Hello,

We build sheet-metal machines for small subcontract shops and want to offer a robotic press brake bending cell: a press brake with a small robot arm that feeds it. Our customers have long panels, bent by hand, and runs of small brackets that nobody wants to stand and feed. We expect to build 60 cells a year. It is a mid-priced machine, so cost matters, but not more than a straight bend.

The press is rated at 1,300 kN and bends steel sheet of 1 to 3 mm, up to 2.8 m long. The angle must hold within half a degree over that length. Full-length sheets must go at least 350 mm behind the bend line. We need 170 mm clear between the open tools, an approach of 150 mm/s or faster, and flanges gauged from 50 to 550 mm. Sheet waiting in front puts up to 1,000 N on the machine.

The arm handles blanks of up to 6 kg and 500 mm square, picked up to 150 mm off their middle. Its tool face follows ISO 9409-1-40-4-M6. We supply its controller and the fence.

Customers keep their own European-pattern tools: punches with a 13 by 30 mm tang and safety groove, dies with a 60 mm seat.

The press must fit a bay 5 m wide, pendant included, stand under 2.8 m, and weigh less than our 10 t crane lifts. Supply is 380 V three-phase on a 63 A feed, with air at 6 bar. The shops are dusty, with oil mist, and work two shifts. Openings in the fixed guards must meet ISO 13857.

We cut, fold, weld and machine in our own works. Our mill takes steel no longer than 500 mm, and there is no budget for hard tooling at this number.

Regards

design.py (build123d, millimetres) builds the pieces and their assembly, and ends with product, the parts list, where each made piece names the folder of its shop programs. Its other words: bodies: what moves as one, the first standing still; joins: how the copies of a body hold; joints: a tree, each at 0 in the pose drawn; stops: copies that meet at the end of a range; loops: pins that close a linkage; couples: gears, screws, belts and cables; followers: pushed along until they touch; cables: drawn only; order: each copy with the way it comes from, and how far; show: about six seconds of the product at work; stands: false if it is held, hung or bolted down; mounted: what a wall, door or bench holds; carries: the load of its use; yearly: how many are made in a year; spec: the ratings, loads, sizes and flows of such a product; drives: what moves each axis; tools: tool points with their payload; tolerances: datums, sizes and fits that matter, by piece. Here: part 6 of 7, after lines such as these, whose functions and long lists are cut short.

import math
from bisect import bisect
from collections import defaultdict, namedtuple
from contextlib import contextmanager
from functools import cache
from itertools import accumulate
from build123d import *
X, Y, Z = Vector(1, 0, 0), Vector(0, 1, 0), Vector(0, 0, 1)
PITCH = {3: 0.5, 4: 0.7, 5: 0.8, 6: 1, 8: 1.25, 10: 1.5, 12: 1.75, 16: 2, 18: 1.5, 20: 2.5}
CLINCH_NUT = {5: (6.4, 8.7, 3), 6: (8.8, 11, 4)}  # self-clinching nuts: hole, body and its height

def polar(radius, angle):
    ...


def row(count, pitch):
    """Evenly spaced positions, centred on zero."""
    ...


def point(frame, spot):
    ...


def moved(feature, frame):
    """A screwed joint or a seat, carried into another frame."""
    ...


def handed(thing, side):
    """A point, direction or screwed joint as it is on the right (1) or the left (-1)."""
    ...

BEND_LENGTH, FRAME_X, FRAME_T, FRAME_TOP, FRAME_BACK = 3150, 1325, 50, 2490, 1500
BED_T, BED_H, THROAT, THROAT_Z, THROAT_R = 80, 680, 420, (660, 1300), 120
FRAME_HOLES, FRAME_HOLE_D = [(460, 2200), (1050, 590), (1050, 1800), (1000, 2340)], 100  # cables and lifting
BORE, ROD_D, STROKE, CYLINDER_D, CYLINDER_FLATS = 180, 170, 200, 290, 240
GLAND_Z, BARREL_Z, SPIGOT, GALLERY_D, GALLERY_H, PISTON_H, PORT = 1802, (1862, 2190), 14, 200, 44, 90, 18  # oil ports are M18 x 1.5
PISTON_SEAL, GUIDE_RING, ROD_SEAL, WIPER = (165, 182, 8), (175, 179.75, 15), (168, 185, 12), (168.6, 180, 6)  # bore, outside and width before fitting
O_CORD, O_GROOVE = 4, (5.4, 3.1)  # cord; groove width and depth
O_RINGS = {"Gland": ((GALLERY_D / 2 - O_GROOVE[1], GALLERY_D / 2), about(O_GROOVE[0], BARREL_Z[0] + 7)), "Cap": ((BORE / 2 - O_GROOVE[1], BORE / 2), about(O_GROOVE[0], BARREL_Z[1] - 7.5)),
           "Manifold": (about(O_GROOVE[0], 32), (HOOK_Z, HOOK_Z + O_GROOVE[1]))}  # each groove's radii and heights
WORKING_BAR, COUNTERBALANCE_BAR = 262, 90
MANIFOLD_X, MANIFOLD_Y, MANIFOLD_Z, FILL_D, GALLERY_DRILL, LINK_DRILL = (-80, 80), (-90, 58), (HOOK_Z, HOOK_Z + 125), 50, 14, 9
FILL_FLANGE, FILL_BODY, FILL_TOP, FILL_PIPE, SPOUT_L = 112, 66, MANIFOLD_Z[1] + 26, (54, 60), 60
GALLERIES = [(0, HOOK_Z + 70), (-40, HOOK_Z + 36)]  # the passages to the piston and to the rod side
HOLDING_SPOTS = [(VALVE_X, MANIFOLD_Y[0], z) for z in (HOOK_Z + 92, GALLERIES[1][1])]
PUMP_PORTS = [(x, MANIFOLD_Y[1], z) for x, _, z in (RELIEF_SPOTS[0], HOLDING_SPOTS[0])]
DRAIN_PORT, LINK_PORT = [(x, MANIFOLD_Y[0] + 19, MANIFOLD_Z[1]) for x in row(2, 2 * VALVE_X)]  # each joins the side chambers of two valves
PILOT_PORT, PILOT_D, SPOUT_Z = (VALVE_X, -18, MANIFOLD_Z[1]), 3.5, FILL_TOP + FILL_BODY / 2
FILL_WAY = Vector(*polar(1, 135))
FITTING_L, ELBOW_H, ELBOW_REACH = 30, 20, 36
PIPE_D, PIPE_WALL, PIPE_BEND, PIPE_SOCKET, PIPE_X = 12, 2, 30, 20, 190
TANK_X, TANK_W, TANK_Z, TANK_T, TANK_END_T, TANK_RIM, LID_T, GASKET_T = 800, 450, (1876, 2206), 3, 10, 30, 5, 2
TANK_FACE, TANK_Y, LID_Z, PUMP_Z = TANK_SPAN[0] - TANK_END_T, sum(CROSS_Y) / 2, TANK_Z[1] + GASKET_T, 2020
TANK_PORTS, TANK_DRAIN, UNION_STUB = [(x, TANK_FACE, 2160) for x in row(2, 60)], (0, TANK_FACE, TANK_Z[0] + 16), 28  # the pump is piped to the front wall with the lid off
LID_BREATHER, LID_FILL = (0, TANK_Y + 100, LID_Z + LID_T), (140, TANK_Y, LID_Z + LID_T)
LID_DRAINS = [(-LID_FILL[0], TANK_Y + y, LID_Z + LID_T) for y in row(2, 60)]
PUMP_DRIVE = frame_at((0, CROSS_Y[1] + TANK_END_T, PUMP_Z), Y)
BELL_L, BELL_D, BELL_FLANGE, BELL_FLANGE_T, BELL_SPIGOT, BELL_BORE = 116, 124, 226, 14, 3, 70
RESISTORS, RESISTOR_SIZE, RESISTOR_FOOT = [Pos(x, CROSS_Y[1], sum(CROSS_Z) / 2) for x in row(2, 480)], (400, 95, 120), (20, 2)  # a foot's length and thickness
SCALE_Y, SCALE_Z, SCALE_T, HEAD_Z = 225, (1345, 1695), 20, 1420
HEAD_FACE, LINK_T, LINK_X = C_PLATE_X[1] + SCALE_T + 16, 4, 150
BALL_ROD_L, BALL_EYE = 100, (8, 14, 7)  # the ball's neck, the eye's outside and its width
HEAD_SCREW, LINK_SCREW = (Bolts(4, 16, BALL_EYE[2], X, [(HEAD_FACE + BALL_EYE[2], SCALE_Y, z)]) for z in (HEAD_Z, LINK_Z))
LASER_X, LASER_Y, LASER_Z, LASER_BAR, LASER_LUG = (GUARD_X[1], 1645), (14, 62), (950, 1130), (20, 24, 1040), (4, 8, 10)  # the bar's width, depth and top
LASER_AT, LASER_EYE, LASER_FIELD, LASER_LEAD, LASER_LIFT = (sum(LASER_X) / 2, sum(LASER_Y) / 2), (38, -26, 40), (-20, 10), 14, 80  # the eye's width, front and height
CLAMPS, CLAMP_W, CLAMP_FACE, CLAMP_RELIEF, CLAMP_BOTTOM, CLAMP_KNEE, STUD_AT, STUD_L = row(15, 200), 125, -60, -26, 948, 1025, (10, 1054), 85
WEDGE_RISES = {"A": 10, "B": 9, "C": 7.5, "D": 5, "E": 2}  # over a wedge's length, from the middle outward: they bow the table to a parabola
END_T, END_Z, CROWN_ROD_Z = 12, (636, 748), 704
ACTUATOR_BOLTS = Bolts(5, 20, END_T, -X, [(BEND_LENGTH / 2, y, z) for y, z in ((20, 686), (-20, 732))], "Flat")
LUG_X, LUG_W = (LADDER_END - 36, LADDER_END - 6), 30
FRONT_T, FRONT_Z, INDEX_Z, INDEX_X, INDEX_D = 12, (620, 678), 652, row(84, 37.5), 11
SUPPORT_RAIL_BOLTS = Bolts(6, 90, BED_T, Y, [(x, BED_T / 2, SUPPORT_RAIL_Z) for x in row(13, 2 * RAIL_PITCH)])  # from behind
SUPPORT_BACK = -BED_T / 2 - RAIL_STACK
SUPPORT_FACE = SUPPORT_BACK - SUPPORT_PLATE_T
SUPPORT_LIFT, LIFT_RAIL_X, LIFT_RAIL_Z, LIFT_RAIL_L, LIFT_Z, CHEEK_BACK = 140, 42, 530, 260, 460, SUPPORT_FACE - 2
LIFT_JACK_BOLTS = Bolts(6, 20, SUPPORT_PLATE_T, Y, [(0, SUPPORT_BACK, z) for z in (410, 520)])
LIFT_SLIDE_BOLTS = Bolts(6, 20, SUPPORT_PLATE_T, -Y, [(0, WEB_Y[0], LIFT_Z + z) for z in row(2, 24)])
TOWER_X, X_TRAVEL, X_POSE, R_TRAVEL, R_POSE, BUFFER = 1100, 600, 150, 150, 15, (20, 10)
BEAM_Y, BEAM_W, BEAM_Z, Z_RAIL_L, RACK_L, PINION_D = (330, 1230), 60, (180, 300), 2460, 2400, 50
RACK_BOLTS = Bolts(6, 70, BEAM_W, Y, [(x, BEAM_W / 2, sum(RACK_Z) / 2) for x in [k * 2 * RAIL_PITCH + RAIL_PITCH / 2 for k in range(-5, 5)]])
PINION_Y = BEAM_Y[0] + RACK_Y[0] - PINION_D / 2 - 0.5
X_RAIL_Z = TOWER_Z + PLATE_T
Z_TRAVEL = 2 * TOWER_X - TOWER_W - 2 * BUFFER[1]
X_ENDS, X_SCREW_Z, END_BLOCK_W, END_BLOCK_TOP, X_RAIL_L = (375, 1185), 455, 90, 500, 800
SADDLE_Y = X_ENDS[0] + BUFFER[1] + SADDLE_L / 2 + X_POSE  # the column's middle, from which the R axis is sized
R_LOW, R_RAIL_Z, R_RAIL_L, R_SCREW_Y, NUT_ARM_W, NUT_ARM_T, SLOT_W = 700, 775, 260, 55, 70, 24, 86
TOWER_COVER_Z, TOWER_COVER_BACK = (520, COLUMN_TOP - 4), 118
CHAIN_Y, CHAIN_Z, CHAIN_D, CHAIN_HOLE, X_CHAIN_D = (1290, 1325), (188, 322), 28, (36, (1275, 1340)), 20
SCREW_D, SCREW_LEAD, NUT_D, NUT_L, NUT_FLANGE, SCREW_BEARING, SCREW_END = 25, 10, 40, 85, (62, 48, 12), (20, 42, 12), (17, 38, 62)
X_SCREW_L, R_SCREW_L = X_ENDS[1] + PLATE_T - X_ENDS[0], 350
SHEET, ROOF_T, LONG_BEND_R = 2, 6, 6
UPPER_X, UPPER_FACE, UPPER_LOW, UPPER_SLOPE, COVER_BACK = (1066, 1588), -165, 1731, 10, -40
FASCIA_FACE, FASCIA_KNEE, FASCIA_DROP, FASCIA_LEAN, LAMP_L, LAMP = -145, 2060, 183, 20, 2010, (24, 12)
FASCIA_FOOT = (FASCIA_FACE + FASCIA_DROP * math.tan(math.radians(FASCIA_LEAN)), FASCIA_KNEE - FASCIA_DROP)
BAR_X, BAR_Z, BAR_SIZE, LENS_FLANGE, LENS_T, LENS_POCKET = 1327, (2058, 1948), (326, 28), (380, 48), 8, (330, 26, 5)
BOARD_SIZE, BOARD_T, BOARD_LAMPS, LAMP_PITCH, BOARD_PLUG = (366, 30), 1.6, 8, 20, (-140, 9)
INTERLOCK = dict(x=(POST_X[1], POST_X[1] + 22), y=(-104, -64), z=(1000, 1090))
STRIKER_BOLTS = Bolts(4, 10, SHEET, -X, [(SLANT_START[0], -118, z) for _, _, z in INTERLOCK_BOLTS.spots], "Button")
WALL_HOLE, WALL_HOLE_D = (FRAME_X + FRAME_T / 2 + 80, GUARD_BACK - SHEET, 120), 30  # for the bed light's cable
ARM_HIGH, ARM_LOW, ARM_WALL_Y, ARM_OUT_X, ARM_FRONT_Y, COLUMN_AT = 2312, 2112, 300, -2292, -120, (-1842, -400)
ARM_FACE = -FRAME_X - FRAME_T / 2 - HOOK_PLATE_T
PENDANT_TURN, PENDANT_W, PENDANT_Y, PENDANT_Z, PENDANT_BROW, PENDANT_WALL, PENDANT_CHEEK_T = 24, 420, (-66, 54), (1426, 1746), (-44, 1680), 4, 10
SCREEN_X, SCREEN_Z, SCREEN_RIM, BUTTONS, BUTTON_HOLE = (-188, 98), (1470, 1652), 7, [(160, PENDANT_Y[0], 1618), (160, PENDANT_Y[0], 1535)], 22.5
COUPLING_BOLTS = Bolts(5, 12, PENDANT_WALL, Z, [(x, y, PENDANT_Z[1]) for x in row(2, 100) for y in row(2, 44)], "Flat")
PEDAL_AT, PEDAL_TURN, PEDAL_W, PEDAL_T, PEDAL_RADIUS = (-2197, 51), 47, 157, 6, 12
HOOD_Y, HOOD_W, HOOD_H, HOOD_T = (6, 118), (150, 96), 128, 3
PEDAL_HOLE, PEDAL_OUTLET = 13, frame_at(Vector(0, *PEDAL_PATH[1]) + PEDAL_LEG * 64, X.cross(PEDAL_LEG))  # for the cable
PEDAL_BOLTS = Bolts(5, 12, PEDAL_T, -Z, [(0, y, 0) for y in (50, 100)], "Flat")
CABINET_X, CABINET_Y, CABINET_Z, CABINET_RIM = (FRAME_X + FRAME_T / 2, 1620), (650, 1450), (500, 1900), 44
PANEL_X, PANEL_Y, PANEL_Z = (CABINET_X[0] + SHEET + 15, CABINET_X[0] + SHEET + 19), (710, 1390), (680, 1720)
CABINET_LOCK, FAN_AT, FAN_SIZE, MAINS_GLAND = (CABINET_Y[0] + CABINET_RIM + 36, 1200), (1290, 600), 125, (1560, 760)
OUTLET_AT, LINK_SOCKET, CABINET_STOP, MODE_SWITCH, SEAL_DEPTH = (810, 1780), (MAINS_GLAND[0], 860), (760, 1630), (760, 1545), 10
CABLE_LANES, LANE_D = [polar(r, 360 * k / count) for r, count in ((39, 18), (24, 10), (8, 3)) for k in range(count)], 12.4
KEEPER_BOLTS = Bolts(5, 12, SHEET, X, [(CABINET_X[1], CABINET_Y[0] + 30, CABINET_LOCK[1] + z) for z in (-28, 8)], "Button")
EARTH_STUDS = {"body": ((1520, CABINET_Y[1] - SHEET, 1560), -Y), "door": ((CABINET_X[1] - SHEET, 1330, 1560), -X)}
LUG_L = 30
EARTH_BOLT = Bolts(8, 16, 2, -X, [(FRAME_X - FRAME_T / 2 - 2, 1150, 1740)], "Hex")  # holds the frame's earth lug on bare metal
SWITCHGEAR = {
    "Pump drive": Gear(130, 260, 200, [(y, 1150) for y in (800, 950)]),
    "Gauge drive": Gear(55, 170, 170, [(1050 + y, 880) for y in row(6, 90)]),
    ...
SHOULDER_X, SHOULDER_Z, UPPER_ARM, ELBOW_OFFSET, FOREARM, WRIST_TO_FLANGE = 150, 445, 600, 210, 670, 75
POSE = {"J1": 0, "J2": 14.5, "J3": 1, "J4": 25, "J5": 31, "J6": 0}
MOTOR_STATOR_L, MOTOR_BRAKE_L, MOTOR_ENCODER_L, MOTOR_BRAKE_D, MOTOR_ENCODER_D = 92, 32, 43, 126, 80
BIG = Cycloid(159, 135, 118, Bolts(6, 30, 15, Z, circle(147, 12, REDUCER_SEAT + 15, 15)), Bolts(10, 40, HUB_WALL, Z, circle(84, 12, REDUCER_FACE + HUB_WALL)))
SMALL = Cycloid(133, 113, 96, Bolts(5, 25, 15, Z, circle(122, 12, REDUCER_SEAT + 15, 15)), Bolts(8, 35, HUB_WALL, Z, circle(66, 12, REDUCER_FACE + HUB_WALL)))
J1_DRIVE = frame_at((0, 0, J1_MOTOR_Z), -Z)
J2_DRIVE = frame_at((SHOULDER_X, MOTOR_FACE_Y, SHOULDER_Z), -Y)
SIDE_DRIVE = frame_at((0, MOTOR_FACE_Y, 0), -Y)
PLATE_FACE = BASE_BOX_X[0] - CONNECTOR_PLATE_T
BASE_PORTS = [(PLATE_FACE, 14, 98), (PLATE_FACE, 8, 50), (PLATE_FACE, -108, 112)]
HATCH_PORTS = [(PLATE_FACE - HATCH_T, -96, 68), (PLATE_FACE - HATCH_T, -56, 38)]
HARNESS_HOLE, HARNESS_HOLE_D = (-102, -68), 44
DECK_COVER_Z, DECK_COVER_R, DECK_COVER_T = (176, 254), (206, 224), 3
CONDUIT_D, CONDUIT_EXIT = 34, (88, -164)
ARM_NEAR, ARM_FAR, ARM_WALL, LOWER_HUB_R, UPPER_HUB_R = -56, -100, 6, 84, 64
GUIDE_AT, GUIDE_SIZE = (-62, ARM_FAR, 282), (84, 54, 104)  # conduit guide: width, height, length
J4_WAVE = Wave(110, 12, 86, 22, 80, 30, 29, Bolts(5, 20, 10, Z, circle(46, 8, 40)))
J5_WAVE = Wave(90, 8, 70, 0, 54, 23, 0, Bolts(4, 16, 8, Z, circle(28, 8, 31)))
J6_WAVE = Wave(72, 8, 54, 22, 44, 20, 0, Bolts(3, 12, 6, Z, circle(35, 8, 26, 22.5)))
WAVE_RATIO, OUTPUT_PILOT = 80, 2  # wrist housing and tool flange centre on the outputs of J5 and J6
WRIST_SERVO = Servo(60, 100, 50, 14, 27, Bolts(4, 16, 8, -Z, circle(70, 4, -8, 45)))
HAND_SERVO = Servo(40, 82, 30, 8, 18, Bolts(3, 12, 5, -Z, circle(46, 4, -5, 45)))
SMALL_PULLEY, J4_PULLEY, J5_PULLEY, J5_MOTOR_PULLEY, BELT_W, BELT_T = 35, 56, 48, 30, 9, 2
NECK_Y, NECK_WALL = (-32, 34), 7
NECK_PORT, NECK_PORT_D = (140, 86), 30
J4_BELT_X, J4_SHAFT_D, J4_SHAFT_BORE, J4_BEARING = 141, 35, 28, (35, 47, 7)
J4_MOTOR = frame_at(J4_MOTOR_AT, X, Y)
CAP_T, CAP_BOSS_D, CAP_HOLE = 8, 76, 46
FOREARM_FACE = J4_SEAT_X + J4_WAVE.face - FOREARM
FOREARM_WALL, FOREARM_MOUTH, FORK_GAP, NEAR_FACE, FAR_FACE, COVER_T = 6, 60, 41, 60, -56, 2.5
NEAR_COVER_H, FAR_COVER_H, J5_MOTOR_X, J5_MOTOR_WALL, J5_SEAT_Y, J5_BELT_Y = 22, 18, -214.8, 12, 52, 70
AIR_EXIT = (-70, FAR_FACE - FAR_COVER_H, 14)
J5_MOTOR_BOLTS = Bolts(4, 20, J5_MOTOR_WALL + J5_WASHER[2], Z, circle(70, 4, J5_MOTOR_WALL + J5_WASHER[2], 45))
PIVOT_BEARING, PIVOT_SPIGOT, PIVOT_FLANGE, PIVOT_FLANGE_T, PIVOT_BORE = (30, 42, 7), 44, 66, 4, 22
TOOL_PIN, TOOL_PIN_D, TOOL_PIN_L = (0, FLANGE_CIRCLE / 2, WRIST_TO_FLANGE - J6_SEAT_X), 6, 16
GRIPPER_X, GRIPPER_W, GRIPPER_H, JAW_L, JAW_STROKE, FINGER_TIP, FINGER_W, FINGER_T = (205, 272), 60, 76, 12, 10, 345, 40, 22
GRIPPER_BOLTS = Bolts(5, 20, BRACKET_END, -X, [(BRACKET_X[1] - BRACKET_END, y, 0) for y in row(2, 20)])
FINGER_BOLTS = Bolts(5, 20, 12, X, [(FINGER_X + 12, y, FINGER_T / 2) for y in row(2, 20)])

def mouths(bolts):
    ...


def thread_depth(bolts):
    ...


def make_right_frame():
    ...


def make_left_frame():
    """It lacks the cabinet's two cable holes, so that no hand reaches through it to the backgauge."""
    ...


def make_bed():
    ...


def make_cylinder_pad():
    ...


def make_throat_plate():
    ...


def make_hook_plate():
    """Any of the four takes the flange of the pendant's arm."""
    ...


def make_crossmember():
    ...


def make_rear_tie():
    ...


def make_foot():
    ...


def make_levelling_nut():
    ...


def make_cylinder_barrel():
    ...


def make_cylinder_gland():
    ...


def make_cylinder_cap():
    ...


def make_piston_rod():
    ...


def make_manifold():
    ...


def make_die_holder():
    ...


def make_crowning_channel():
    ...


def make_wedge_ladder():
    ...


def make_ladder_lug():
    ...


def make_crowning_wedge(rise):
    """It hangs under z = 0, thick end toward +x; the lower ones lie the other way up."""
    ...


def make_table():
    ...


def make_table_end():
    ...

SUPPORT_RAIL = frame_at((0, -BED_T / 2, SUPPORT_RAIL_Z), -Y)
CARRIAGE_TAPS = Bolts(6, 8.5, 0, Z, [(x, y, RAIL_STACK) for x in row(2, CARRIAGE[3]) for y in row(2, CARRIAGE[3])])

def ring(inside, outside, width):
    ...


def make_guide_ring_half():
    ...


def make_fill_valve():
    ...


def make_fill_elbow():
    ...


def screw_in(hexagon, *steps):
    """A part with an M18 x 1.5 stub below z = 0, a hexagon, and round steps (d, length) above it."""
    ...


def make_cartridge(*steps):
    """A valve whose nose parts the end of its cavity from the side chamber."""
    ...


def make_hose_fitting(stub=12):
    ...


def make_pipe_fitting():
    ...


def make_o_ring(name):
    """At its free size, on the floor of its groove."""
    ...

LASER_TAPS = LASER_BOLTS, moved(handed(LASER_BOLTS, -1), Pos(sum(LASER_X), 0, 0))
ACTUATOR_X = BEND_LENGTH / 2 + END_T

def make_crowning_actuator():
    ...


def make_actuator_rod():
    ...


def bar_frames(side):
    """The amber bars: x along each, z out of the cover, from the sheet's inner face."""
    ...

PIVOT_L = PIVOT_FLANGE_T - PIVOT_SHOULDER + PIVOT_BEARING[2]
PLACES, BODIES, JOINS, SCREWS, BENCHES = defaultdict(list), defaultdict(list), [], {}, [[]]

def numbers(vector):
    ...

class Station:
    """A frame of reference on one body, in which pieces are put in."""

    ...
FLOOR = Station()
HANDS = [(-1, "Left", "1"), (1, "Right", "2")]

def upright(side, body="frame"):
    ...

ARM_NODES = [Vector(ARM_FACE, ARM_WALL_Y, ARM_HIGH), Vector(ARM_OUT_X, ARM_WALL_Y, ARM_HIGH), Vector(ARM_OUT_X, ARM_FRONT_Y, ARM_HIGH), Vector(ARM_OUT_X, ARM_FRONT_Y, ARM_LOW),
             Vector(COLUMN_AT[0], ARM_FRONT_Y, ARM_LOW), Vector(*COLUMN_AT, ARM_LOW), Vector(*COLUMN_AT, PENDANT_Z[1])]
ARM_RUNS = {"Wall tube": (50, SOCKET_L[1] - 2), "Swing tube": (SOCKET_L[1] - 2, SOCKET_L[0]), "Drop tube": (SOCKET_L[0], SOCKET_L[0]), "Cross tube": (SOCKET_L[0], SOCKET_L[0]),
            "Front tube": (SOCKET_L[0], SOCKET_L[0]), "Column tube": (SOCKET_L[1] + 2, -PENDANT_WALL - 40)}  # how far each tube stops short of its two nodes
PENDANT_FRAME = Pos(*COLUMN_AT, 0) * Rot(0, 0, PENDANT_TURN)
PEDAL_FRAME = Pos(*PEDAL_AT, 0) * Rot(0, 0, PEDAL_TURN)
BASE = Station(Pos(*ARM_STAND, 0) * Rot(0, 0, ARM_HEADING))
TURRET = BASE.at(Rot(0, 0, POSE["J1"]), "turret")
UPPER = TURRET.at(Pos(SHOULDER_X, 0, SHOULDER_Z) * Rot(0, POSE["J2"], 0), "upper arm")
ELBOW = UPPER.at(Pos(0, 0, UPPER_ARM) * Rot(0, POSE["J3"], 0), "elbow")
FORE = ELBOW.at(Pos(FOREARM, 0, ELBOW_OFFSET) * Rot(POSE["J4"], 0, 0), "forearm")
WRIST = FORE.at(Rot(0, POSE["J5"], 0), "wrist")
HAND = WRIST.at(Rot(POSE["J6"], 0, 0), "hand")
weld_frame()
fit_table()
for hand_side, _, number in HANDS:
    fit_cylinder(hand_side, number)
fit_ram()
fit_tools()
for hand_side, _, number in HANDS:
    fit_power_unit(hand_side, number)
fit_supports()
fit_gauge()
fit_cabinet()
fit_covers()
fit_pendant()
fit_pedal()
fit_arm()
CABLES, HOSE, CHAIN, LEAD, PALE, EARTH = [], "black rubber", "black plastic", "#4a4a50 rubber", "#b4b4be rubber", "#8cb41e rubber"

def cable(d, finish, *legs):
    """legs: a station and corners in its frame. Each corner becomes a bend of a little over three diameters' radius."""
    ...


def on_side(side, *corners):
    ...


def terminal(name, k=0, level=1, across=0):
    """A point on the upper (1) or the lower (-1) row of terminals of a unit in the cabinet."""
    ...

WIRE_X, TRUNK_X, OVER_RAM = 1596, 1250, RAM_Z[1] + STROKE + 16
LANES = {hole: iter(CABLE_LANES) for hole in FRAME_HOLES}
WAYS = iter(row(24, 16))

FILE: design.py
def into_cabinet(end, hole=FRAME_HOLES[2]):
    """The last corners of a run: a lane of its own through the right frame, and on to a terminal."""
    y, z = (a + b for a, b in zip(hole, next(LANES[hole])))
    front = WIRE_X + 8 if hole == FRAME_HOLES[1] or end[0] > 1500 else 1480
    return [(TRUNK_X, y, z), (1450, y, z), (front, y + (end[1] - y) / 8, z + (end[2] - z) / 8), (front, end[1], end[2]), end]


def to_terminals(*corners, hole=FRAME_HOLES[2]):
    return (FLOOR, *corners, *into_cabinet(terminal("Terminal block", across=next(WAYS)), hole))

def lay_hoses():
    for side, _, _ in HANDS:
        cylinder, tank = upright(side), Station(Pos(side * TANK_X, 0, 0))
        inner, outer = (Vector(x + math.copysign(ELBOW_REACH, x), y + ELBOW_H, z) for x, y, z in PUMP_PORTS[::side])
        near, far = (Vector(p) - Y * FITTING_L for p in TANK_PORTS[::-side])
        hole_y, hole_z = FRAME_HOLES[0]
        cable(16, HOSE, (cylinder, inner), (tank, (near.X, inner.Y, inner.Z), (near.X, inner.Y, near.Z), near))
        cable(16, HOSE, (cylinder, outer, (side * 200, outer.Y, outer.Z), (side * 200, hole_y - 20, hole_z - 20), (side * -150, hole_y - 20, hole_z - 20), (side * -150, 250, 2270)),
              (tank, (far.X, 160, 2270), (far.X, 160, far.Z), far))
        mouth = [Z * SPOUT_Z + handed(FILL_WAY, side) * reach for reach in (SPOUT_L, 330)]
        cable(62, HOSE, (cylinder, *mouth), (tank, (*LID_FILL[:2], SPOUT_Z), (*LID_FILL[:2], LID_Z + 40)))
        for (x, y, z), height, d, ahead, aside, level, lid in zip((DRAIN_PORT, LINK_PORT), (FITTING_L, 52), (16, 10), (0, 24), (106, 124), (2362, 2384), LID_DRAINS):
            cable(d, HOSE, (cylinder, (x, y, z + height), (x, y, OVER_RAM), *on_side(side, (-aside, y - ahead, OVER_RAM), (-aside, 10, level), (-aside, 260, level))),
                  (tank, (*lid[:2], level), Vector(lid) + Z * FITTING_L))
        for (x, _, level), z in zip(TANK_PORTS, (-60, -115)):  # the pump's two pressure pipes
            start = point(PUMP_DRIVE, (0, -55, z))
            cable(PIPE_D, "steel", (tank, start, (0, start.Y, level), (x, 430, level), (x, TANK_FACE + UNION_STUB, level)))


def lay_cabinet():
    x, y = MAINS_GLAND
    mains = terminal("Isolator", level=-1)
    cable(19, HOSE, (FLOOR, (x, FRAME_BACK + 60, 10), (x, y, 10), (x, y, 640), (x, 690, 900), (x, 690, mains[2]), (1530, *mains[1:]), mains))
    power = [(("Isolator",), ("Breaker",)), (("Breaker", 0, -1), ("Contactor", 0)), (("Contactor", 0, -1), ("Contactor", 1)), (("Contactor", 1, -1), ("Branch breaker", 0)),
             *((("Branch breaker", k, 1, 14), ("Branch breaker", k + 1)) for k in (0, 1)), *((("Branch breaker", k, -1), ("Pump drive", k)) for k in (0, 1))]
    others = [(("Branch breaker", 2, -1), ("Gauge drive", 5, 1, 12)), *((("Gauge drive", k, 1, 12), ("Gauge drive", k + 1, 1, -12)) for k in range(5)), (("Breaker", 0, -1, 30), ("Power supply",)),
              (("Power supply", 0, -1), ("Axis controller", 0, -1)), (("Power supply", 0, 1, 30), ("Safety controller", 0, -1)), (("Safety controller", 0, 1, -30), ("Contactor", 1, 1, 14)),
              (("Safety controller",), ("Terminal block", 0, -1, 180)), (("Axis controller",), ("Terminal block", 0, -1, 140)), (("Axis controller", 0, -1, 30), ("Gauge drive", 5)),
              (("Axis controller", 0, 1, -30), ("Pump drive", 1, -1, 30)), (("Pump drive", 1, -1, -30), ("Pump drive", 0, -1, 30))]
    for d, finish, links in ((12, LEAD, power), (6, LEAD, others), (6, EARTH, [(("Isolator", 0, 1, -25), ("Terminal block", 0, -1, -190))])):
        for first, second in links:
            a, b = terminal(*first), terminal(*second)
            front = min(max(a[0], b[0]) + 60, WIRE_X + 8)
            cable(d, finish, (FLOOR, a, (front, *a[1:]), (front, *b[1:]), b))
    body, door = (Vector(spot) + way * 16 for spot, way in EARTH_STUDS.values())
    frame = Vector(EARTH_BOLT.spots[0]) + Z * (LUG_L - 6)
    bar = terminal("Terminal block", 0, -1, 200)
    cable(6, EARTH, (FLOOR, bar, (body.X, *bar[1:]), body - Y * 60, body))
    cable(6, EARTH, (FLOOR, body, body + Vector(0, -50, -120)), (FLOOR.at(body="cabinet door"), door + Vector(-40, 0, -120), door))
    cable(6, EARTH, (FLOOR, frame, frame - X * 30, *into_cabinet(terminal("Terminal block", across=200))))
    x, y = LINK_SOCKET
    for aside, unit in ((-4, "Safety controller"), (4, "Axis controller")):
        end = terminal(unit, 0, -1, -30)
        cable(6, LEAD, (FLOOR, (x, y + aside, CABINET_Z[0] + 10), (x, y + aside, 640), (1570, 1010 + aside, 760), (1570, 1010 + aside, 1030), (1570, end[1] + aside, end[2] - 40), (1520, *end[1:]), end))
    cable(14, LEAD, (FLOOR, (x, y, CABINET_Z[0] - 42), (x, y, 200), (x + 40, y, 8), (x + 40, FRAME_BACK + 60, 8)))  # on to the arm's controller
    for (y, z), back, across in ((CABINET_STOP, 36, 30), (MODE_SWITCH, 38, 42)):
        end = terminal("Safety controller", 0, 1, across)
        cable(4, LEAD, (FLOOR.at(body="cabinet door"), (CABINET_X[1] - back, y, z), (1560, y, z), (1570, 1370, z - 30)), (FLOOR, (1520, 1400, end[2]), (1520, *end[1:]), end))
    fan, supply = (CABINET_X[1] - SHEET - 60, *FAN_AT), terminal("Power supply", 0, -1, 30)
    cable(5, LEAD, (FLOOR.at(body="cabinet door"), fan, (1520, *FAN_AT), (1520, 1376, FAN_AT[1]), (1590, 1380, FAN_AT[1])), (FLOOR, (1560, 1400, 1020), (1540, supply[1], 1020), (1540, *supply[1:]), supply))


def lay_press():
    for k, (side, _, n) in enumerate(HANDS):
        cylinder, ram, (hole_y, hole_z) = upright(side), FLOOR.at(body="rod 1"), FRAME_HOLES[0]

        def overhead(lane):
            return [(side * 1150, 700, 2260 + 10 * lane), (side * 1150, 1180 + 12 * lane, 2260 + 10 * lane), (1100, 1180 + 12 * lane, 1940)]

        def through_frame(lane):
            y, z = hole_y + 12 * lane - 10, hole_z + 22
            return [(side * 1410, y, z), (side * 1240, y, z), *overhead(lane)]

        box = point(Pos(side * TANK_X, 0, 0) * PUMP_DRIVE, (0, -110, BELL_L + 190))
        cable(12, "orange rubber", (FLOOR, box, box + Z * 70, (box.X + 150, 1130, box.Z + 70), (1080, 1130, 1900), *into_cabinet(terminal("Pump drive", k, -1))))
        for lane, (x, y, z) in enumerate(HOLDING_SPOTS):
            y, high = y - 24 - 10 * lane, OVER_RAM + 6 + 8 * lane
            cable(6, LEAD, (cylinder, (x + 19, y, z), (128, y, z), (128, y, high), *[(-128, y, high)] * (side > 0), (-side * 128, 300, high)), to_terminals(*overhead(lane + 4)))
        sensor = point(cylinder.frame, handed((MANIFOLD_X[1] + 64, *GALLERIES[0]), side))
        cable(6, LEAD, to_terminals(sensor, sensor + X * side * 30, (side * 1500, 300, 2200), *through_frame(0)))
        head = point(cylinder.frame, handed((HEAD_FACE - 8, SCALE_Y, HEAD_Z + 30), side))
        cable(6, LEAD, (ram, head, head + Z * 40, head + Vector(side * 30, 60, 40)), to_terminals((side * 1450, 330, 1400), (side * 1450, 400, 1800), *through_frame(1)))
        laser = handed((*LASER_AT, LASER_BAR[2]), side)
        cable(6, LEAD, (FLOOR.at(body=f"laser head {n}"), laser), (ram, laser + Z * 200, laser + Vector(0, 10, 550)), to_terminals((side * 1570, 120, 1720), (side * 1540, 400, 1900), *through_frame(2)))
        switch = handed((sum(INTERLOCK["x"]) / 2, sum(INTERLOCK["y"]) / 2, INTERLOCK["z"][1]), side)
        cable(6, LEAD, to_terminals(switch, switch + Z * 700, (side * 1660, 300, 2000), *through_frame(3)))
        for lane, at in enumerate(bar_frames(side)):
            plug, x = Vector(*BOARD_PLUG, -LENS_T - BOARD_T), side * (1120 - 12 * lane)
            cable(5, LEAD, (Station(at), plug, plug - Z * 24), to_terminals((x, -130, point(at, plug).Z), *((x, y, OVER_RAM + 8) for y in (-130, 200)), *overhead(6 + lane)))
        tower = Station(Pos(side * TOWER_X, 0, 0), f"tower {n}")
        saddle, y, (low, high), edge = tower.at(Pos(0, SADDLE_Y, 0), f"saddle {n}"), CHAIN_Y[k], CHAIN_Z, side * 112
        x_chain = [(saddle, (edge, TOWER_COVER_BACK + 12, 510)), (tower, (edge, 1110, 510), (edge, 1110, 372), (edge, 980, 372))]
        z_chain = [(tower, (side * 160, y, high), (side * 160, y, low)), (FLOOR, (side * (TOWER_X - Z_TRAVEL / 2), y, low))]
        cable(X_CHAIN_D, CHAIN, *x_chain)
        cable(CHAIN_D, CHAIN, (tower, (side * 30, y, high)), *z_chain)
        runs = [[(tower, (0, PINION_Y, X_RAIL_Z + 200), (0, PINION_Y, 600), (-side * 120, PINION_Y + 30, 600), (-side * 120, 420, 368), (-side * 120, 1250, 368), (-side * 80, y, 392))],
                [(tower, (0, X_ENDS[1] + 220, X_SCREW_Z + 40), (0, X_ENDS[1] + 220, 560), (-side * 100, 1370, 560), (-side * 100, y, 392))],
                [(saddle, (0, R_SCREW_Y + 40, 1180), (0, 180, 1180), (side * 60, 140, 600), (side * 60, 140, 510)), (tower, (edge, 900, 510), *x_chain[1][1:], (edge, 920, 372), (side * 150, 920, 372), (side * 150, 1250, 372), (side * 80, y, 392))]]
        for lane, run in enumerate(runs):
            back, z = 1380 + 16 * lane, 260 + 16 * k
            cable(9, "orange rubber", *run, (tower, (0, y, 392), (0, y, high)), *z_chain,
                  (FLOOR, (side * 60, y, low), (side * 60, y, z), (side * 60, back, z), (1270, back, z), (1270, back, 480), (1270, 1200, 590), *into_cabinet(terminal("Gauge drive", 3 * k + lane, -1), FRAME_HOLES[1])))
    actuator = Vector(ACTUATOR_X + 200, 52, CROWN_ROD_Z)
    cable(7, LEAD, to_terminals(actuator, actuator + X * 40, (1830, 380, 1000), (1600, 420, 2100), (1410, 480, 2180), (1240, 480, 2180), (1180, 1000, 2000)))
    lamp = Vector(LAMP_L / 2, (FASCIA_FOOT[0] + COVER_BACK) / 2 + 2, FASCIA_FOOT[1] - 6)
    cable(4, LEAD, to_terminals(lamp, lamp + X * 14, (1020, -37, lamp.Z), (1020, -37, 1900), (1020, -60, 1950), *((1020, y, OVER_RAM + 16) for y in (-60, 560)), (1120, 1000, 2300)))
    strip = Vector(BEND_LENGTH / 2 - 10, -BED_T / 2 - 5, FRONT_Z[0] - 6)
    cable(4, LEAD, to_terminals(strip, strip + X * 17, strip + Vector(17, 100, -30), (1450, 500, 120), (1430, 640, 120), (1430, 1490, 120), (1430, 1560, 4), (1270, 1560, 4), (1270, 1330, 4), (1270, 1330, 540), hole=FRAME_HOLES[1]))


def lay_controls():
    swing, pendant, pedal = FLOOR.at(body="pendant arm"), Station(PENDANT_FRAME, "pendant"), Station(PEDAL_FRAME, "pedal stand")
    back, knuckle, top = PENDANT_Y[0] + 50, ARM_NODES[1], PENDANT_Z[1]
    cable(8, LEAD, (pendant, (0, back, 1560), (0, 30, 1560), (0, 30, 1640), (0, 0, top - 60), (0, 0, top)), (swing, *ARM_NODES[5:1:-1], knuckle - Y * 50, knuckle + Vector(22, -22, 0)),
          to_terminals(knuckle + X * 50, (ARM_FACE - 30, ARM_WALL_Y, ARM_HIGH), (ARM_FACE - 30, 420, ARM_HIGH), (-1390, 480, 2180), (-1240, 480, 2180), (-1180, 1280, 2200), (1100, 1280, 1940)))
    for (x, y, z), length in zip(BUTTONS, (38, 30)):
        cable(4, LEAD, (pendant, (x, y + length, z), (x, 20, z), (40, 20, z), (40, back, z)))
    cable(7, PALE, (pedal, (0, HOOD_Y[1] + 14, 59), (0, 200, 69), (0, 300, 4)), to_terminals((-2200, 640, 4), (-1500, 1560, 4), (1255, 1560, 4), (1255, 1345, 4), (1255, 1345, 560), hole=FRAME_HOLES[1]))


def lay_resistors():
    gear = SWITCHGEAR["Pump drive"]
    for at, (y, z), back in zip(RESISTORS, gear.spots, (120, 100)):
        start, end = point(at, (RESISTOR_SIZE[0] / 2 - 40, RESISTOR_SIZE[1], 0)), (PANEL_X[1] + gear.depth - 20, y + 40, z + gear.height / 2)
        _, *lane = into_cabinet(end)[0]
        cable(9, LEAD, (FLOOR, start, start + Y * back, (1150, start.Y + back, start.Z), (1150, *lane), (end[0], *lane), Vector(end) + Z * 300, end))


def lay_arm():
    hole, (exit_x, exit_y) = Vector(*HARNESS_HOLE), CONDUIT_EXIT
    guide = [(GUIDE_AT[0], ARM_FAR - CONDUIT_D / 2 - 4, GUIDE_AT[2] + z) for z in row(2, GUIDE_SIZE[2] + 20)]

    def from_base(r, z):
        """The loop in the base that takes up J1, and the way up into the deck cover."""
        return [(BASE, (PLATE_FACE + 20, 56, z + 20), (-180, 30, z + 10), *((*polar(r, a), z) for a in (170, 130, 90, 50)), (*polar(r, 15), z + 30)),
                (TURRET, *((*polar(r, a), z + 85) for a in (45, 90, 135)), (*polar(r / 2 + 66, 182), 170), hole * (r + 18) / hole.length + Z * 226)]

    for spot in BASE_PORTS + HATCH_PORTS:  # air, user signals and bus join the harness
        inside = Vector(spot) + X * 12
        cable(4, LEAD, (BASE, inside, (-196, inside.Y, inside.Z), (-186, 20, 62), (-170, 28, 62)))
    socket_z = -MOTOR_STATOR_L - MOTOR_BRAKE_L - 19
    cable(6, PALE, *from_base(96, 36), (TURRET, (-92, -64, 242), (-96, -20, 240), (-62, -20, 240), (-76, -14, 300)), (TURRET.at(J1_DRIVE), (-76, 0, socket_z), (-52, 0, socket_z)))
    cable(6, PALE, *from_base(102, 44), (TURRET, (-96, -42, 243), (-65, -11, 238), (-65, 70, 238), (40, 130, 330)), (TURRET.at(J2_DRIVE), (-78, 0, socket_z), (-52, 0, socket_z)))
    cable(12, LEAD, *from_base(112, 52), (TURRET, (-84, -112, 242), (-50, -156, 236), (20, exit_y, 200), (exit_x, exit_y, 200), (exit_x, exit_y, DECK_COVER_Z[1])))
    cable(CONDUIT_D, HOSE, (TURRET, (exit_x, exit_y, DECK_COVER_Z[1] - 6), (exit_x + 8, exit_y + 6, 390), (106, -146, 540)), (UPPER, *guide))
    port = Vector(NECK_PORT[0], NECK_Y[0], NECK_PORT[1])
    cable(22, HOSE, (UPPER, guide[1], (-40, -122, 440), (40, -122, 530)), (ELBOW, (120, -110, 10), port - Y * 78, port))
    cable(6, PALE, (ELBOW, port + Vector(-6, 4, -6), port + Vector(-6, -20, -6), (190, -46, 40), (180, 60, 10), (20, 110, -90)), (ELBOW.at(SIDE_DRIVE), (-80, -30, socket_z), (-80, 0, socket_z), (-52, 0, socket_z)))
    for z in (-30, -62):
        cable(5, PALE, (ELBOW, port + Vector(-6, 4, 6), port + Vector(-6, -24, 6), (90, -160, 140)), (ELBOW.at(J4_MOTOR), (-48, 76, z), (0, 76, z), (0, WRIST_SERVO.frame / 2 + 24, z)))

    def through_j4(y, z):
        return [(ELBOW, port + Vector(y, 0, z), port + Vector(y, 32 + y, z), (120, y, 150), (108, y, 185), (108, y, ELBOW_OFFSET + z), (200, y, ELBOW_OFFSET + z)), (FORE, (FOREARM_FACE + 30, y, z))]

    over_motor = [(-270, 0, 34), (-175, 0, 34), (-163, -30, 14), (-163, FAR_FACE - 10, 6)]
    cable(6, LEAD, *through_j4(5, -3), (FORE, (-290, 0, -3), (J5_MOTOR_X - WRIST_SERVO.frame / 2, 0, -3)))
    cable(5, LEAD, *through_j4(-5, -3), (FORE, *over_motor, (0, FAR_FACE - 10, 0)), (WRIST, (0, -HAND_SERVO.frame / 2, 0)))
    inlet = Vector(GRIPPER_X[0] + 14, -GRIPPER_W / 2, 20)
    cable(4, PALE, *through_j4(0, 5), (FORE, *(Vector(p) + Vector(-6, -4 * (p[1] == 0), 4 * (p[1] < 0)) for p in over_motor), (AIR_EXIT[0] - 8, FAR_FACE - 9, AIR_EXIT[2]), Vector(AIR_EXIT) + Vector(6, -10, 0), (-30, -130, 65)),
          (WRIST, (60, -140, 80)), (HAND, (170, -58, 20), inlet - Y * 20, inlet))  # the air tube's bow is the slack for all of J5 and J6


lay_hoses()
lay_cabinet()
lay_press()
lay_controls()
lay_resistors()
lay_arm()

# The arm fetches a blank and lays it against both fingers. The punch pinches it, the gripper lets go of the rising flange, and the ram bends.
AT_PALLET = {"J1": 83, "J2": 13, "J3": 25, "J4": -25, "J5": -85, "J6": 0}
BEFORE_DIE = {"J1": 26.3, "J2": 24.3, "J3": -21.3, "J4": 51.3, "J5": -85.6, "J6": -67.2}
AT_DIE = {"J1": 20.9, "J2": 38.8, "J3": -41, "J4": 52.9, "J5": -79.3, "J6": -72.1}
DRAWN_BACK = {"J1": 23.2, "J2": 31.6, "J3": -29.2, "J4": 50.1, "J5": -82.5, "J6": -66.8}
SHOW = [{"light": True, "seconds": 0.2},
        {"move": {**AT_PALLET, "grip": JAW_STROKE, "Y1": STROKE, "Z1": 650, "X1": 300, "X2": 300, "R1": 100, "R2": 100}, "seconds": 1.3},
        {"move": {"grip": 2.5, "Z1": 850, "Z2": 120}, "seconds": 0.4},
        {"move": {**BEFORE_DIE, "Z1": 1550, "Z2": 0, "X1": -100, "X2": -100, "R1": -6, "R2": -6, "crowning": 20}, "seconds": 1.4},
        {"move": {**AT_DIE, "Z1": 1900, "Y1": 120}, "seconds": 0.7},
        {"move": {"Y1": 9}, "seconds": 0.6},
        {"move": {**DRAWN_BACK, "grip": JAW_STROKE}, "seconds": 0.4},
        {"move": {"Y1": 3}, "seconds": 0.4},
        {"move": {**{name: 0 for name in POSE}, "J6": 90, "Y1": 180}, "seconds": 1}]


# ======== What each piece is

GREY, BLUE, DARK, ARM_GREY, BLACKED = "#b9b9c2 paint", "#1558ad paint", "#34343a paint", "#b4b4be paint", "blackened steel"
S235, S355, DC01, C45, CRMO, AL, A356 = "mild steel S235", "structural steel S355", "steel DC01", "steel C45", "alloy steel 42CrMo4", "aluminium 6061-T6", "aluminium A356"
MADE = {
    (S355, GREY): ["Bed", "Left frame", "Right frame", "Cylinder pad", "Throat plate", "Hook plate", "Crossmember", "Rear tie"],
    (S355, BLUE): ["Ram"],
    (S355, "#1c1c1f paint"): ["Punch holder", "Holder strap", "Crowning channel", "Table", "Wedge ladder", "Ladder lug"],
    (S355, BLACKED): ["Table end", "Z stop"],
    (C45, BLACKED): ["Clamp jaw", "Die holder", *(f"Crowning wedge {grade}" for grade in WEDGE_RISES), "Guide block", "Guide keeper", "Gauge finger", "J4 shaft", "Wrist pivot"],
    (C45, ARM_GREY): ["Shoulder dog"],
    (C45, DARK): ["Cylinder barrel", "Cylinder cap"],
    ("ductile iron", DARK): ["Cylinder gland"],
    (C45, "chrome"): ["Piston rod"],
    (C45, "zinc steel"): ["Manifold", "Tool flange"],
    (CRMO, BLACKED): ["Punch", "Die", "Seat cup", "Seat ball"],
    (S235, BLUE): ["Tank shell", "Tank front", "Tank back", "Tank lid", "Fill pipe", "Connector plate", "Base hatch"],
    (S235, DARK): ["C-plate", "Scale link", "Gauge beam", "Guard bracket", "Left guard bracket"],
    (S235, "zinc steel"): ["Rod pipe"],
    (DC01, BLACKED): ["Guide shim"],
    ("acetal (POM)", "black plastic"): ["Support heel"],
    (AL, GREY): ["Support plate", "Support web", "Support cheek", "Support shelf"],
    (S235, GREY): ["Guard roof", "Pedal stand", "Pedal hood"],
    (S235, "white paint"): ["Front rail"],
    (DC01, GREY): ["Fascia", "Fascia bracket", "Lower cover", "Lower cheek", "Left post", "Right post", "Left hood", "Right hood", "Left guard wall", "Right guard wall", "Support shroud", "Cabinet body", "Cabinet end", "Cabinet door"],
    (DC01, BLUE): ["Left upper cover", "Right upper cover", "Left post cap", "Right post cap", "Left door", "Right door", "Rear panel", "Tower cover"],
    ("galvanised steel DX51D", "zinc steel"): ["Cabinet panel", "Chain tray"],
    (AL, "aluminium"): ["Tower base", "Saddle", "Tower column", "Column cheek", "Column top", "Finger slide", "Nut arm", "Finger arm", "Front block", "Rear block", "Drive housing", "Bell housing",
                        "Left pendant cheek", "Right pendant cheek", "Pendant handle"],
    (AL, "#d8401c paint"): ["Clamp lever"],
    (AL, ARM_GREY): ["Arm stop", "Barrel cap", "Core plug", "Gripper bracket", "Gripper finger"],
    ("aluminium 5754-H111", DARK): ["Pendant housing", "Pendant back"],
    (AL, DARK): ["Pendant bar"],
    ("aluminium 6063-T6", "aluminium"): ["J4 sleeve"],
    ("aluminium 6063-T6", "#9a9aa4 paint"): list(ARM_RUNS),
    ("ductile iron", BLUE): ["Arm base"],
    ("ductile iron", ARM_GREY): ["Turret"],
    (A356, ARM_GREY): ["Upper arm", "Elbow housing", "Forearm", "Wrist housing"],
    ("PA12", ARM_GREY): ["Deck cover", "Belt cover", "Cable cover", "Conduit guide"],
    ("phenolic laminate", "brown plastic"): ["Guide pad", "Side pad"],
    ("rubber NBR", "black rubber"): ["Tank gasket"],
    ("acrylic", "#ffc04a plastic"): ["Amber lens"],
    ("FR4", "white plastic"): ["Amber board"],
    ("spring steel", "steel"): ["Clamp spring"]}


def female(*joints, through=0):
    return [{"male": False, "d": b.d, "pitch": PITCH[b.d], "from": numbers(p), "to": numbers(p - b.out * (through or thread_depth(b)))} for b in joints for p in mouths(b)]


def thread(male, d, pitch, start, end):
    return [{"male": male, "d": d, "pitch": pitch, "from": numbers(start), "to": numbers(end)}]


def panel_thread(d):
    return thread(True, d, 1.5, (0, 0, 0), (0, 0, -12 if d > 22 else -20))


def bought(name, finish, grams, threads=(), material="steel"):
    return {"bought": name, "finish": finish, "material": material, "grams": grams, **({"threads": list(threads)} if threads else {})}


def rubber(name, grams, material="rubber NBR"):
    return bought(name, "black rubber", grams, material=material)


STUB = thread(True, PORT, PITCH[PORT], (0, 0, 0), (0, 0, -12))
RAIL_SET, RACK_SET = "profile rail and carriage 25, standard, cut to length, 26.5 kN", "rack and pinion set, module 2, 25 teeth with clamp hub, rack 2400 long"
MAIN_SERVO = "AC servo motor 1.5 kW 4.8 N m 4200 rpm, 120 frame, with 24 V spring brake and absolute encoder"
SERVO_200, SERVO_100 = (f"AC servo motor {w} W {t} N m 6000 rpm, {f} frame, with 24 V spring brake and absolute encoder" for w, t, f in ((200, 0.64, 60), (100, 0.32, 40)))
SERVO_750, SERVO_400 = "AC servo motor 750 W 2.4 N m 3000 rpm, 80 frame, absolute encoder", "AC servo gear motor 400 W, planetary 10 to 1, 11 N m, absolute encoder"
HINGE, KNUCKLE, SWIVEL = "screw-on hinge 72 x 60, 180 degrees", "support arm joint 60, with clamp screws, friction brake and stops set 45 degrees apart", "support arm swivel elbow 60, with clamp screws, friction brake and stops"
SCALE, ACTUATOR = "sealed linear scale for press brakes 270 mm, 5 um, 5 V, with self-guided reading head", "linear actuator 24 V 3 A 3000 N, self-locking lead screw, 50 stroke, with potentiometer"
GRIPPER, PLUNGER = "sheet gripper 1,600 N, spring-closed through a wedge, opened by its air cylinder at 6 bar, one moving jaw, 10 stroke", "ball spring plunger M20, 60 N"
LASER, LOCK = "press brake laser guard head 24 V 3 W, in a sliding holder with friction brake and stops", "quarter-turn cabinet lock, double bit, with cam, friction brake and stops"
JACK = "linear adjusting unit 28 x 26, self-locking spindle Tr14 x 3 with hexagon end, 140 stroke, 2,000 N, with friction brake and stops"
THRUST_BEARING = "angular contact ball bearing 7004, 20 x 42 x 12, sealed, matched for a preloaded back-to-back pair"
GROMMETS = {"Pedal grommet": (PEDAL_HOLE, PEDAL_T), "Wall grommet": (WALL_HOLE_D, SHEET), "Frame grommet": (FRAME_HOLE_D, FRAME_T),
            "Neck grommet": (NECK_PORT_D, NECK_WALL), "Pivot grommet": (PIVOT_BORE, PIVOT_L)}
BOUGHT = {
    "Crowning actuator": bought(ACTUATOR, "black paint", 2600, female(ACTUATOR_BOLTS), "aluminium"),
    "Actuator rod": bought(ACTUATOR, "chrome", 100, thread(True, 8, 1.25, (LUG_X[1], 0, CROWN_ROD_Z), (LUG_X[1] - 16, 0, CROWN_ROD_Z))),
    "Rod seal": rubber("rod seal 170 x 185 x 12, 400 bar", 55, "TPU"), "Wiper": rubber("wiper ring 170 x 180 x 6", 20, "TPU"),
    "Piston seal": rubber("piston seal 180 x 165 x 8, 400 bar", 40, "TPU"), "Guide ring half": bought("piston guide ring 180 x 175 x 15, one half", "brown plastic", 13, material="phenolic laminate"),
    **{f"{name} ring": rubber(f"O-ring {sum(radii) - O_CORD:.0f} x {O_CORD}, 90 Shore", round(sum(radii) / 20)) for name, (radii, _) in O_RINGS.items()},
    "Hose fitting": bought("hose fitting M18 x 1.5, 400 bar", "zinc steel", 90, STUB), "Port plug": bought("screw plug M18 x 1.5", "zinc steel", 50, STUB),
    "Hose elbow": bought("adjustable hose elbow M18 x 1.5, 400 bar", "zinc steel", 130, STUB), "Pipe fitting": bought("cutting ring union 12S, M18 x 1.5, 630 bar", "zinc steel", 85, STUB),
    "Bulkhead union": bought("bulkhead union 12S, M18 x 1.5, with bonded seal", "zinc steel", 110, thread(True, PORT, PITCH[PORT], (0, 0, 0), (0, 0, -UNION_STUB))),
    "Prefill elbow": bought("swivel suction elbow DN50 with O-ring and clamp", "black paint", 280, material="aluminium"), "Counterbalance valve": bought(f"in-line counterbalance valve M18 x 1.5, {COUNTERBALANCE_BAR} bar", "zinc steel", 220, STUB),
    "Levelling nut": {"bought": "ISO4032 M20"},
    "Spherical washer": bought("spherical washer with conical seat M20, DIN 6319", "black steel", 52), "Grease nipple": bought("grease nipple M6, DIN 71412 A", "zinc steel", 3, thread(True, 6, 1, (0, 0, 0), (0, 0, -5))),
    "Tank shim": bought("shim washer 10.5 x 30 x 3", "zinc steel", 15), "Beam shim": bought("shim washer 17 x 40 x 2", "zinc steel", 16), "Spacer 6": bought("spacer sleeve 6.4 x 18 x 6", "zinc steel", 10),
    "Prefill valve": bought("prefill valve NG50, 500 l/min, piloted through its flange, with O-rings", "black paint", 1200), "Relief valve": bought("cartridge relief valve 280 bar", "zinc steel", 160, STUB),
    "Holding valve": bought("monitored solenoid seat valve 24 V 20 W, 350 bar", "black plastic", 380, STUB), "Pressure sensor": bought("pressure sensor 400 bar 24 V", "stainless steel", 130, STUB),
    "Breather": bought("tank breather with filter", "black plastic", 80, STUB, "PA6"), "Level gauge": bought("oil level gauge 127", "clear", 150, material="PC"),
    "Pump": bought("reversible internal gear pump 10 cm3, 315 bar, with suction strainers", "grey steel", 8000, material="cast iron"),
    "Pump coupling": bought("jaw coupling 20 to 35 with clamp hubs", "aluminium", 550, material="aluminium"),
    "Pump motor": bought("AC servo motor 380 V 7.5 kW 48 N m, to 3500 rpm, 180 frame, with encoder", "black paint", 38000),
    "Spacer 12": bought("spacer sleeve 13 x 30 x 15", "zinc steel", 65), "Spacer 8": bought("spacer sleeve 8.4 x 18 x 15", "zinc steel", 23),
    "Linear scale": bought(SCALE, "aluminium", 450, material="aluminium"), "Scale head": bought(SCALE, "grey steel", 110, female(HEAD_SCREW), "zinc"),
    "Ball rod": bought(f"coupling rod M4 with two preloaded ball joints, {BALL_ROD_L} centres", "zinc steel", 20),
    "Steady sleeve": bought("spacer sleeve 13 x 18 x 13", "zinc steel", 12), "Steady washer": bought("large washer M12, ISO 7093", "zinc steel", 22),
    "Laser head": bought(LASER, "black plastic", 260, material="ABS"), "Laser holder": bought(LASER, "black paint", 1100, female(*LASER_TAPS), "aluminium"), "Clamp stud": {"bought": f"ROD M10x{STUD_L}"},
    "Bed light": bought("LED strip in profile 24 V 30 W, white", "white plastic", 350, material="PC"), "Ram light": bought("LED strip in profile 24 V 40 W, white", "white plastic", 600, material="PC"),
    "Support rail": bought(RAIL_SET, "ground steel", 10300, female(moved(SUPPORT_RAIL_BOLTS, SUPPORT_RAIL.inverse()))), "Carriage": bought(RAIL_SET, "ground steel", 510, female(CARRIAGE_TAPS)),
    **{name: bought(RAIL_SET, "ground steel", round(3.21 * length)) for name, length in (("Z rail", Z_RAIL_L), ("X rail", X_RAIL_L), ("R rail", R_RAIL_L), ("Lift rail", LIFT_RAIL_L))},
    "Detent": bought(PLUNGER, "black steel", 70, thread(True, 20, 2.5, (0, SUPPORT_FACE - 2, INDEX_Z), (0, SUPPORT_BACK + 10, INDEX_Z))), "Detent ball": bought(PLUNGER, "bright steel", 7),
    "Support jack": bought(JACK, "aluminium", 1000, female(LIFT_JACK_BOLTS), "aluminium"), "Jack slide": bought(JACK, "grey steel", 150, female(LIFT_SLIDE_BOLTS)),
    "Thrust bearing inner": bought(THRUST_BEARING, "bright steel", 25), "Thrust bearing outer": bought(THRUST_BEARING, "bright steel", 44),
    "Rack": bought(RACK_SET, "black steel", 9800, female(RACK_BOLTS)), "Pinion": bought(RACK_SET, "black steel", 330),
    "Z servo": bought(SERVO_400, "black paint", 2500), "Z servo shaft": bought(SERVO_400, "bright steel", 200),
    **{f"{axis} {part}": bought(f"ball screw and nut 25 x 10, thread {length} long, 29 kN", "bright steel", grams, threads)
       for axis, length in (("X", X_SCREW_L), ("R", R_SCREW_L))
       for part, grams, threads in (("screw", round(3.7 * length + 130), thread(True, 20, 1, (0, 0, 2 * SCREW_BEARING[2]), (0, 0, SCREW_END[1]))), ("nut", 572, ()))},
    "Screw bearing inner": {"bought": "BEARING 6004"}, "Screw bearing outer": {"bought": "BEARING 6004"},
    "Lock nut": bought("shaft lock nut M20 x 1", "black steel", 40, thread(False, 20, 1, (0, 0, 0), (0, 0, 11))), "Screw coupling": bought("disc coupling 17 to 19 with clamp hubs", "aluminium", 130, material="aluminium"),
    "Gauge servo case": bought(SERVO_750, "black paint", 2200), "Gauge servo rotor": bought(SERVO_750, "bright steel", 700),
    "Braked servo case": bought(SERVO_750 + ", 24 V spring brake", "black paint", 2900), "Braked servo rotor": bought(SERVO_750 + ", 24 V spring brake", "bright steel", 700),
    "Buffer": bought("rubber buffer 20 x 10, stud M6", "black rubber", 10, thread(True, 6, 1, (0, 0, 0), (0, 0, -10)), "rubber NR"),

    "Mains gland": bought("cable gland M32", "grey plastic", 30, panel_thread(32), "PA6"), "Vent plug": bought("vent plug M32", "grey plastic", 25, panel_thread(32), "PA6"),
    **{f"Panel nut M{d}": bought(f"panel nut M{d} x 1.5", "brass", d // 2, thread(False, d, 1.5, (0, 0, 0), (0, 0, -5)), "brass") for d in (18, 22, 32)},
    **{f"Clinch nut M{d}": bought(f"self-clinching nut M{d}", "zinc steel", d - 4, thread(False, d, PITCH[d], (0, 0, -SHEET), (0, 0, height))) for d, (_, _, height) in CLINCH_NUT.items()},
    **{name: rubber(f"cable grommet for a {hole:g} hole in a wall of {wall:g}", round(hole * (wall + 8) / 110) + 1) for name, (hole, wall) in GROMMETS.items()},
    "Cabinet grommet": rubber(f"membrane cable entry, {len(CABLE_LANES)} ways, for a {FRAME_HOLE_D} hole", 65),
    "Braking resistor": bought("braking resistor 40 ohm 1 kW in a slotted guard, with thermal switch", "zinc steel", 3400),
    "Pump drive": bought("servo drive 380 V 7.5 kW with brake chopper and safe torque off", "black plastic", 5200, material="PC"), "Gauge drive": bought("servo drive 380 V 750 W with safe torque off", "black plastic", 1300, material="PC"),
    "Power supply": bought("enclosed power supply 380 V three-phase to 24 V 20 A 480 W", "aluminium", 1500, material="aluminium"), "Axis controller": bought("press brake axis and I/O controller 24 V 30 W, 8 axes and crowning", "grey plastic", 1400, material="PC"),
    "Isolator": bought("main isolator switch 400 V 63 A, with extension shaft", "grey plastic", 900, material="PC"), "Breaker": bought("circuit breakers 400 V, 50 A and 10 A", "white plastic", 700, material="PC"),
    "Contactor": bought("safety contactor 400 V 50 A, coil 24 V", "grey plastic", 850, material="PC"), "Safety controller": bought("two-channel safety controller 24 V 10 W", "yellow plastic", 500, material="PC"),
    "Terminal block": bought("terminal strip with earth bar and 6 A fuses for the 24 V branches, 60 ways", "grey plastic", 700, material="PA6"), "Wire duct": bought("slotted wiring duct 30 x 60", "grey plastic", 250, material="PVC"),
    "Filter fan": bought("filter fan 24 V 6 W, 125 cut-out", "grey plastic", 550, material="ABS"), "Isolator handle": bought("door coupling rotary handle 22 mm, lockable", "#c0182a plastic", 90, panel_thread(22), "PA6"),
    "Cabinet lock": bought(LOCK, "chrome", 50, panel_thread(22), "zinc"), "Lock cam": bought(LOCK, "zinc steel", 45), "Door keeper": bought("keeper with door stop, for a cam", "zinc steel", 190, female(KEEPER_BOLTS), "zinc"),
    "Earth lug": bought("cable lug M8, 10 mm2, with serrated washer", "zinc steel", 8, material="copper"),
    "Branch breaker": bought("three-pole circuit breaker 400 V 20 A", "white plastic", 350, material="PC"), "Outlet filter": bought("outlet filter IP54, 125 cut-out", "grey plastic", 250, material="ABS"),
    "Mode switch": bought("key selector switch 22 mm, two contacts 24 V", "black plastic", 50, panel_thread(22), "PA6"), "Door seal": rubber("self-adhesive sponge door seal, cut to length", 60, "rubber EPDM"),
    "Arm link socket": bought("panel socket M32 with plug, 24 poles 24 V, keyed", "black plastic", 90, panel_thread(32), "PA6"),
    "Earth stud": bought("earth weld stud M6 with nut and serrated washer", "brass", 9),
    "Hinge fixed leaf": bought(HINGE, "black paint", 75, material="zinc"), "Hinge moving leaf": bought(HINGE, "black paint", 60, material="zinc"),
    "Door interlock": bought("magnetic safety switch with holding magnet 24 V, 60 N", "red plastic", 120, material="PA6"), "Door striker": bought("coded striker with holding plate, for a guard door", "red plastic", 90, female(STRIKER_BOLTS), "PA6"),
    "Arm flange": bought("support arm wall flange 60 with clamp screws", "#9a9aa4 paint", 750, material="aluminium"), "Arm elbow": bought("support arm elbow 60 with clamp screws", "#a8a8b2 paint", 900, material="aluminium"),
    "Knuckle fork": bought(KNUCKLE, "#a8a8b2 paint", 700, material="aluminium"), "Knuckle tongue": bought(KNUCKLE, "#a8a8b2 paint", 700, material="aluminium"),
    "Swivel elbow": bought(SWIVEL, "#a8a8b2 paint", 950, material="aluminium"), "Swivel sleeve": bought(SWIVEL, "#9a9aa4 paint", 220, material="aluminium"),
    "Pendant coupling": bought("support arm housing coupling 60 with clamp screws", "#9a9aa4 paint", 280, female(COUPLING_BOLTS, through=12), "aluminium"),
    "Touch panel": bought("touch panel computer 13 inch 24 V 35 W, with clamp brackets", "white plastic", 2300, material="glass"),
    "Stop button": bought("emergency stop 22 mm, two contacts 24 V", "#c0182a plastic", 50, panel_thread(22), "PA6"), "Stop label": bought("emergency stop ring 56", "yellow plastic", 4, material="PC"),
    "Jog wheel": bought("handwheel encoder 22 mm 24 V", "#4a4a50 plastic", 90, panel_thread(22), "PA6"),
    "Foot switch": bought("three-position safety foot switch 24 V with guard", "#7a0c18 paint", 900, female(PEDAL_BOLTS), "aluminium"),
    "Harness socket": bought("heavy-duty socket 72 poles 400 V 16 A, keyed", BLUE, 420, material="aluminium"), "Base socket": bought("panel socket or air fitting M18 x 1.5, keyed", BLUE, 45, STUB, "brass"),
    **{f"{name} reducer {part}": bought(f"cycloidal reducer {rated} N m with output bearings and lip seal", ARM_GREY if part == "case" else "grey steel", grams, threads)
       for name, size, rated, masses in (("Large", BIG, 412, (1700, 4400)), ("Small", SMALL, 245, (1000, 2600)))
       for part, grams, threads in (("case", masses[0], ()), ("output", masses[1], female(size.output_bolts)), ("input", 240, ()))},
    **{f"Main {part}": bought(MAIN_SERVO, finish, grams) for part, finish, grams in (("stator", ARM_GREY, 4700), ("rotor", "bright steel", 1700), ("brake", ARM_GREY, 1400), ("encoder", ARM_GREY, 350))},
    **{f"{name} wave {part}": bought(f"strain wave reducer unit {number}, {WAVE_RATIO} to 1, {rated} N m, with crossed roller bearing", "grey steel", grams, threads)
       for name, size, number, rated, masses, motor in (("J4", J4_WAVE, 25, 63, (780, 530, 130), ()), ("J5", J5_WAVE, 20, 44, (470, 320, 27), ()),
                                                        ("J6", J6_WAVE, 14, 10, (400, 200, 19), female(moved(HAND_SERVO.bolts, Pos(0, 0, -J6_WAVE.back)))))
       for part, grams, threads in zip(("case", "output", "input"), masses, (motor, female(size.output_bolts), ()))},
    "J4 servo case": bought(SERVO_200, ARM_GREY, 1050), "J4 servo rotor": bought(SERVO_200, "bright steel", 280),
    "J5 servo case": bought(SERVO_200, "black paint", 1000, female(J5_MOTOR_BOLTS, through=WRIST_SERVO.bolts.grip)), "J5 servo rotor": bought(SERVO_200, "bright steel", 280),
    "J6 servo case": bought(SERVO_100, "black paint", 480), "J6 servo rotor": bought(SERVO_100, "bright steel", 100),
    **{f"{name} bearing {part}": bought(f"thin ball bearing {size[0]} x {size[1]} x {size[2]}, sealed", "bright steel", grams)
       for name, size in (("J4", J4_BEARING), ("Pivot", PIVOT_BEARING)) for part, grams in (("inner", 9), ("outer", 18))},
    **{name: bought(f"timing pulley GT2, {round(d * math.pi / 2)} teeth, for a 9 belt, {'plain bore' if name == 'J4 pulley' else 'with clamp hub'}", "aluminium", d, material="aluminium")
       for name, d in (("J4 pulley", J4_PULLEY), ("J4 motor pulley", SMALL_PULLEY), ("J5 pulley", J5_PULLEY), ("J5 motor pulley", J5_MOTOR_PULLEY))},
    "Cap bung": rubber(f"blanking disc for a {CAP_HOLE} hole", 6),
    "J4 spacer": bought("bearing spacer sleeve 35 x 15", "bright steel", 23),
    "J4 motor washer": {"bought": "ISO7089 M4"}, "J5 motor washer": bought("large washer M4, ISO 7093", "zinc steel", 1), "Tool pin": {"bought": f"ISO2338 {TOOL_PIN_D}x{TOOL_PIN_L}"},
    "Grip pad": bought("serrated gripper pad 40 x 40 x 4, hardened to 58 HRC", "black steel", 45),
    "J4 belt": rubber("timing belt GT2, 9 wide, 364 long", 7, "rubber CR"), "J5 belt": rubber("timing belt GT2, 9 wide, 552 long", 10, "rubber CR"),
    "Gripper body": bought(GRIPPER, ARM_GREY, 1100, female(GRIPPER_BOLTS, moved(FINGER_BOLTS, Rot(180, 0, 0))), "aluminium"), "Gripper jaw": bought(GRIPPER, ARM_GREY, 100, female(FINGER_BOLTS))}


def copies(name, piece):
    return [at * piece for at in PLACES[name]]


if __name__ == "__main__":
    assembly = Compound(children=[
        *copies("Bed", make_bed()),  # Bed
        *copies("Left frame", make_left_frame()),  # Left frame
        *copies("Cylinder pad", make_cylinder_pad()),  # Cylinder pad
        *copies("Throat plate", make_throat_plate()),  # Throat plate
        *copies("Hook plate", make_hook_plate()),  # Hook plate
        *copies("Foot", make_foot()),  # Foot
        *copies("Levelling nut", make_levelling_nut()),  # Levelling nut
        *copies("Right frame", make_right_frame()),  # Right frame
        *copies("Crossmember", make_crossmember()),  # Crossmember
        *copies("Rear tie", make_rear_tie()),  # Rear tie
        *copies("Crowning channel", make_crowning_channel()),  # Crowning channel
        *copies("Wedge ladder", make_wedge_ladder()),  # Wedge ladder
        *copies("Ladder lug", make_ladder_lug()),  # Ladder lug
        *copies("Crowning wedge A", make_crowning_wedge(WEDGE_RISES["A"])),  # Crowning wedge A
        *copies("Crowning wedge B", make_crowning_wedge(WEDGE_RISES["B"])),  # Crowning wedge B
        *copies("Crowning wedge C", make_crowning_wedge(WEDGE_RISES["C"])),  # Crowning wedge C
        *copies("Crowning wedge D", make_crowning_wedge(WEDGE_RISES["D"])),  # Crowning wedge D
        *copies("Crowning wedge E", make_crowning_wedge(WEDGE_RISES["E"])),  # Crowning wedge E
        *copies("Table", make_table()),  # Table
        *copies("Table end", make_table_end()),  # Table end
        *copies("Crowning actuator", make_crowning_actuator()),  # Crowning actuator
        *copies("Actuator rod", make_actuator_rod()),  # Actuator rod
        *copies("Die holder", make_die_holder()),  # Die holder
        *copies("Cylinder barrel", make_cylinder_barrel()),  # Cylinder barrel
        *copies("Cylinder gland", make_cylinder_gland()),  # Cylinder gland
        *copies("Rod seal", ring(*ROD_SEAL)),  # Rod seal
        *copies("Wiper", ring(*WIPER)),  # Wiper
        *copies("Gland ring", make_o_ring("Gland")),  # Gland ring
        *copies("Piston rod", make_piston_rod()),  # Piston rod
        *copies("Piston seal", ring(*PISTON_SEAL)),  # Piston seal
        *copies("Guide ring half", make_guide_ring_half()),  # Guide ring half
        *copies("Cylinder cap", make_cylinder_cap()),  # Cylinder cap
        *copies("Cap ring", make_o_ring("Cap")),  # Cap ring
        *copies("Pipe fitting", make_pipe_fitting()),  # Pipe fitting
        *copies("Port plug", screw_in(24)),  # Port plug
        *copies("Manifold ring", make_o_ring("Manifold")),  # Manifold ring
        *copies("Manifold", make_manifold()),  # Manifold
        *copies("Prefill valve", make_fill_valve()),  # Prefill valve
        *copies("Prefill elbow", make_fill_elbow()),  # Prefill elbow
        *copies("Relief valve", make_cartridge((20, 26))),  # Relief valve
        *copies("Holding valve", make_cartridge((38, 44), (16, 8))),  # Holding valve
        *copies("Hose fitting", make_hose_fitting()),  # Hose fitting
        *copies("Counterbalance valve", screw_in(24, (26, 44))),  # Counterbalance valve
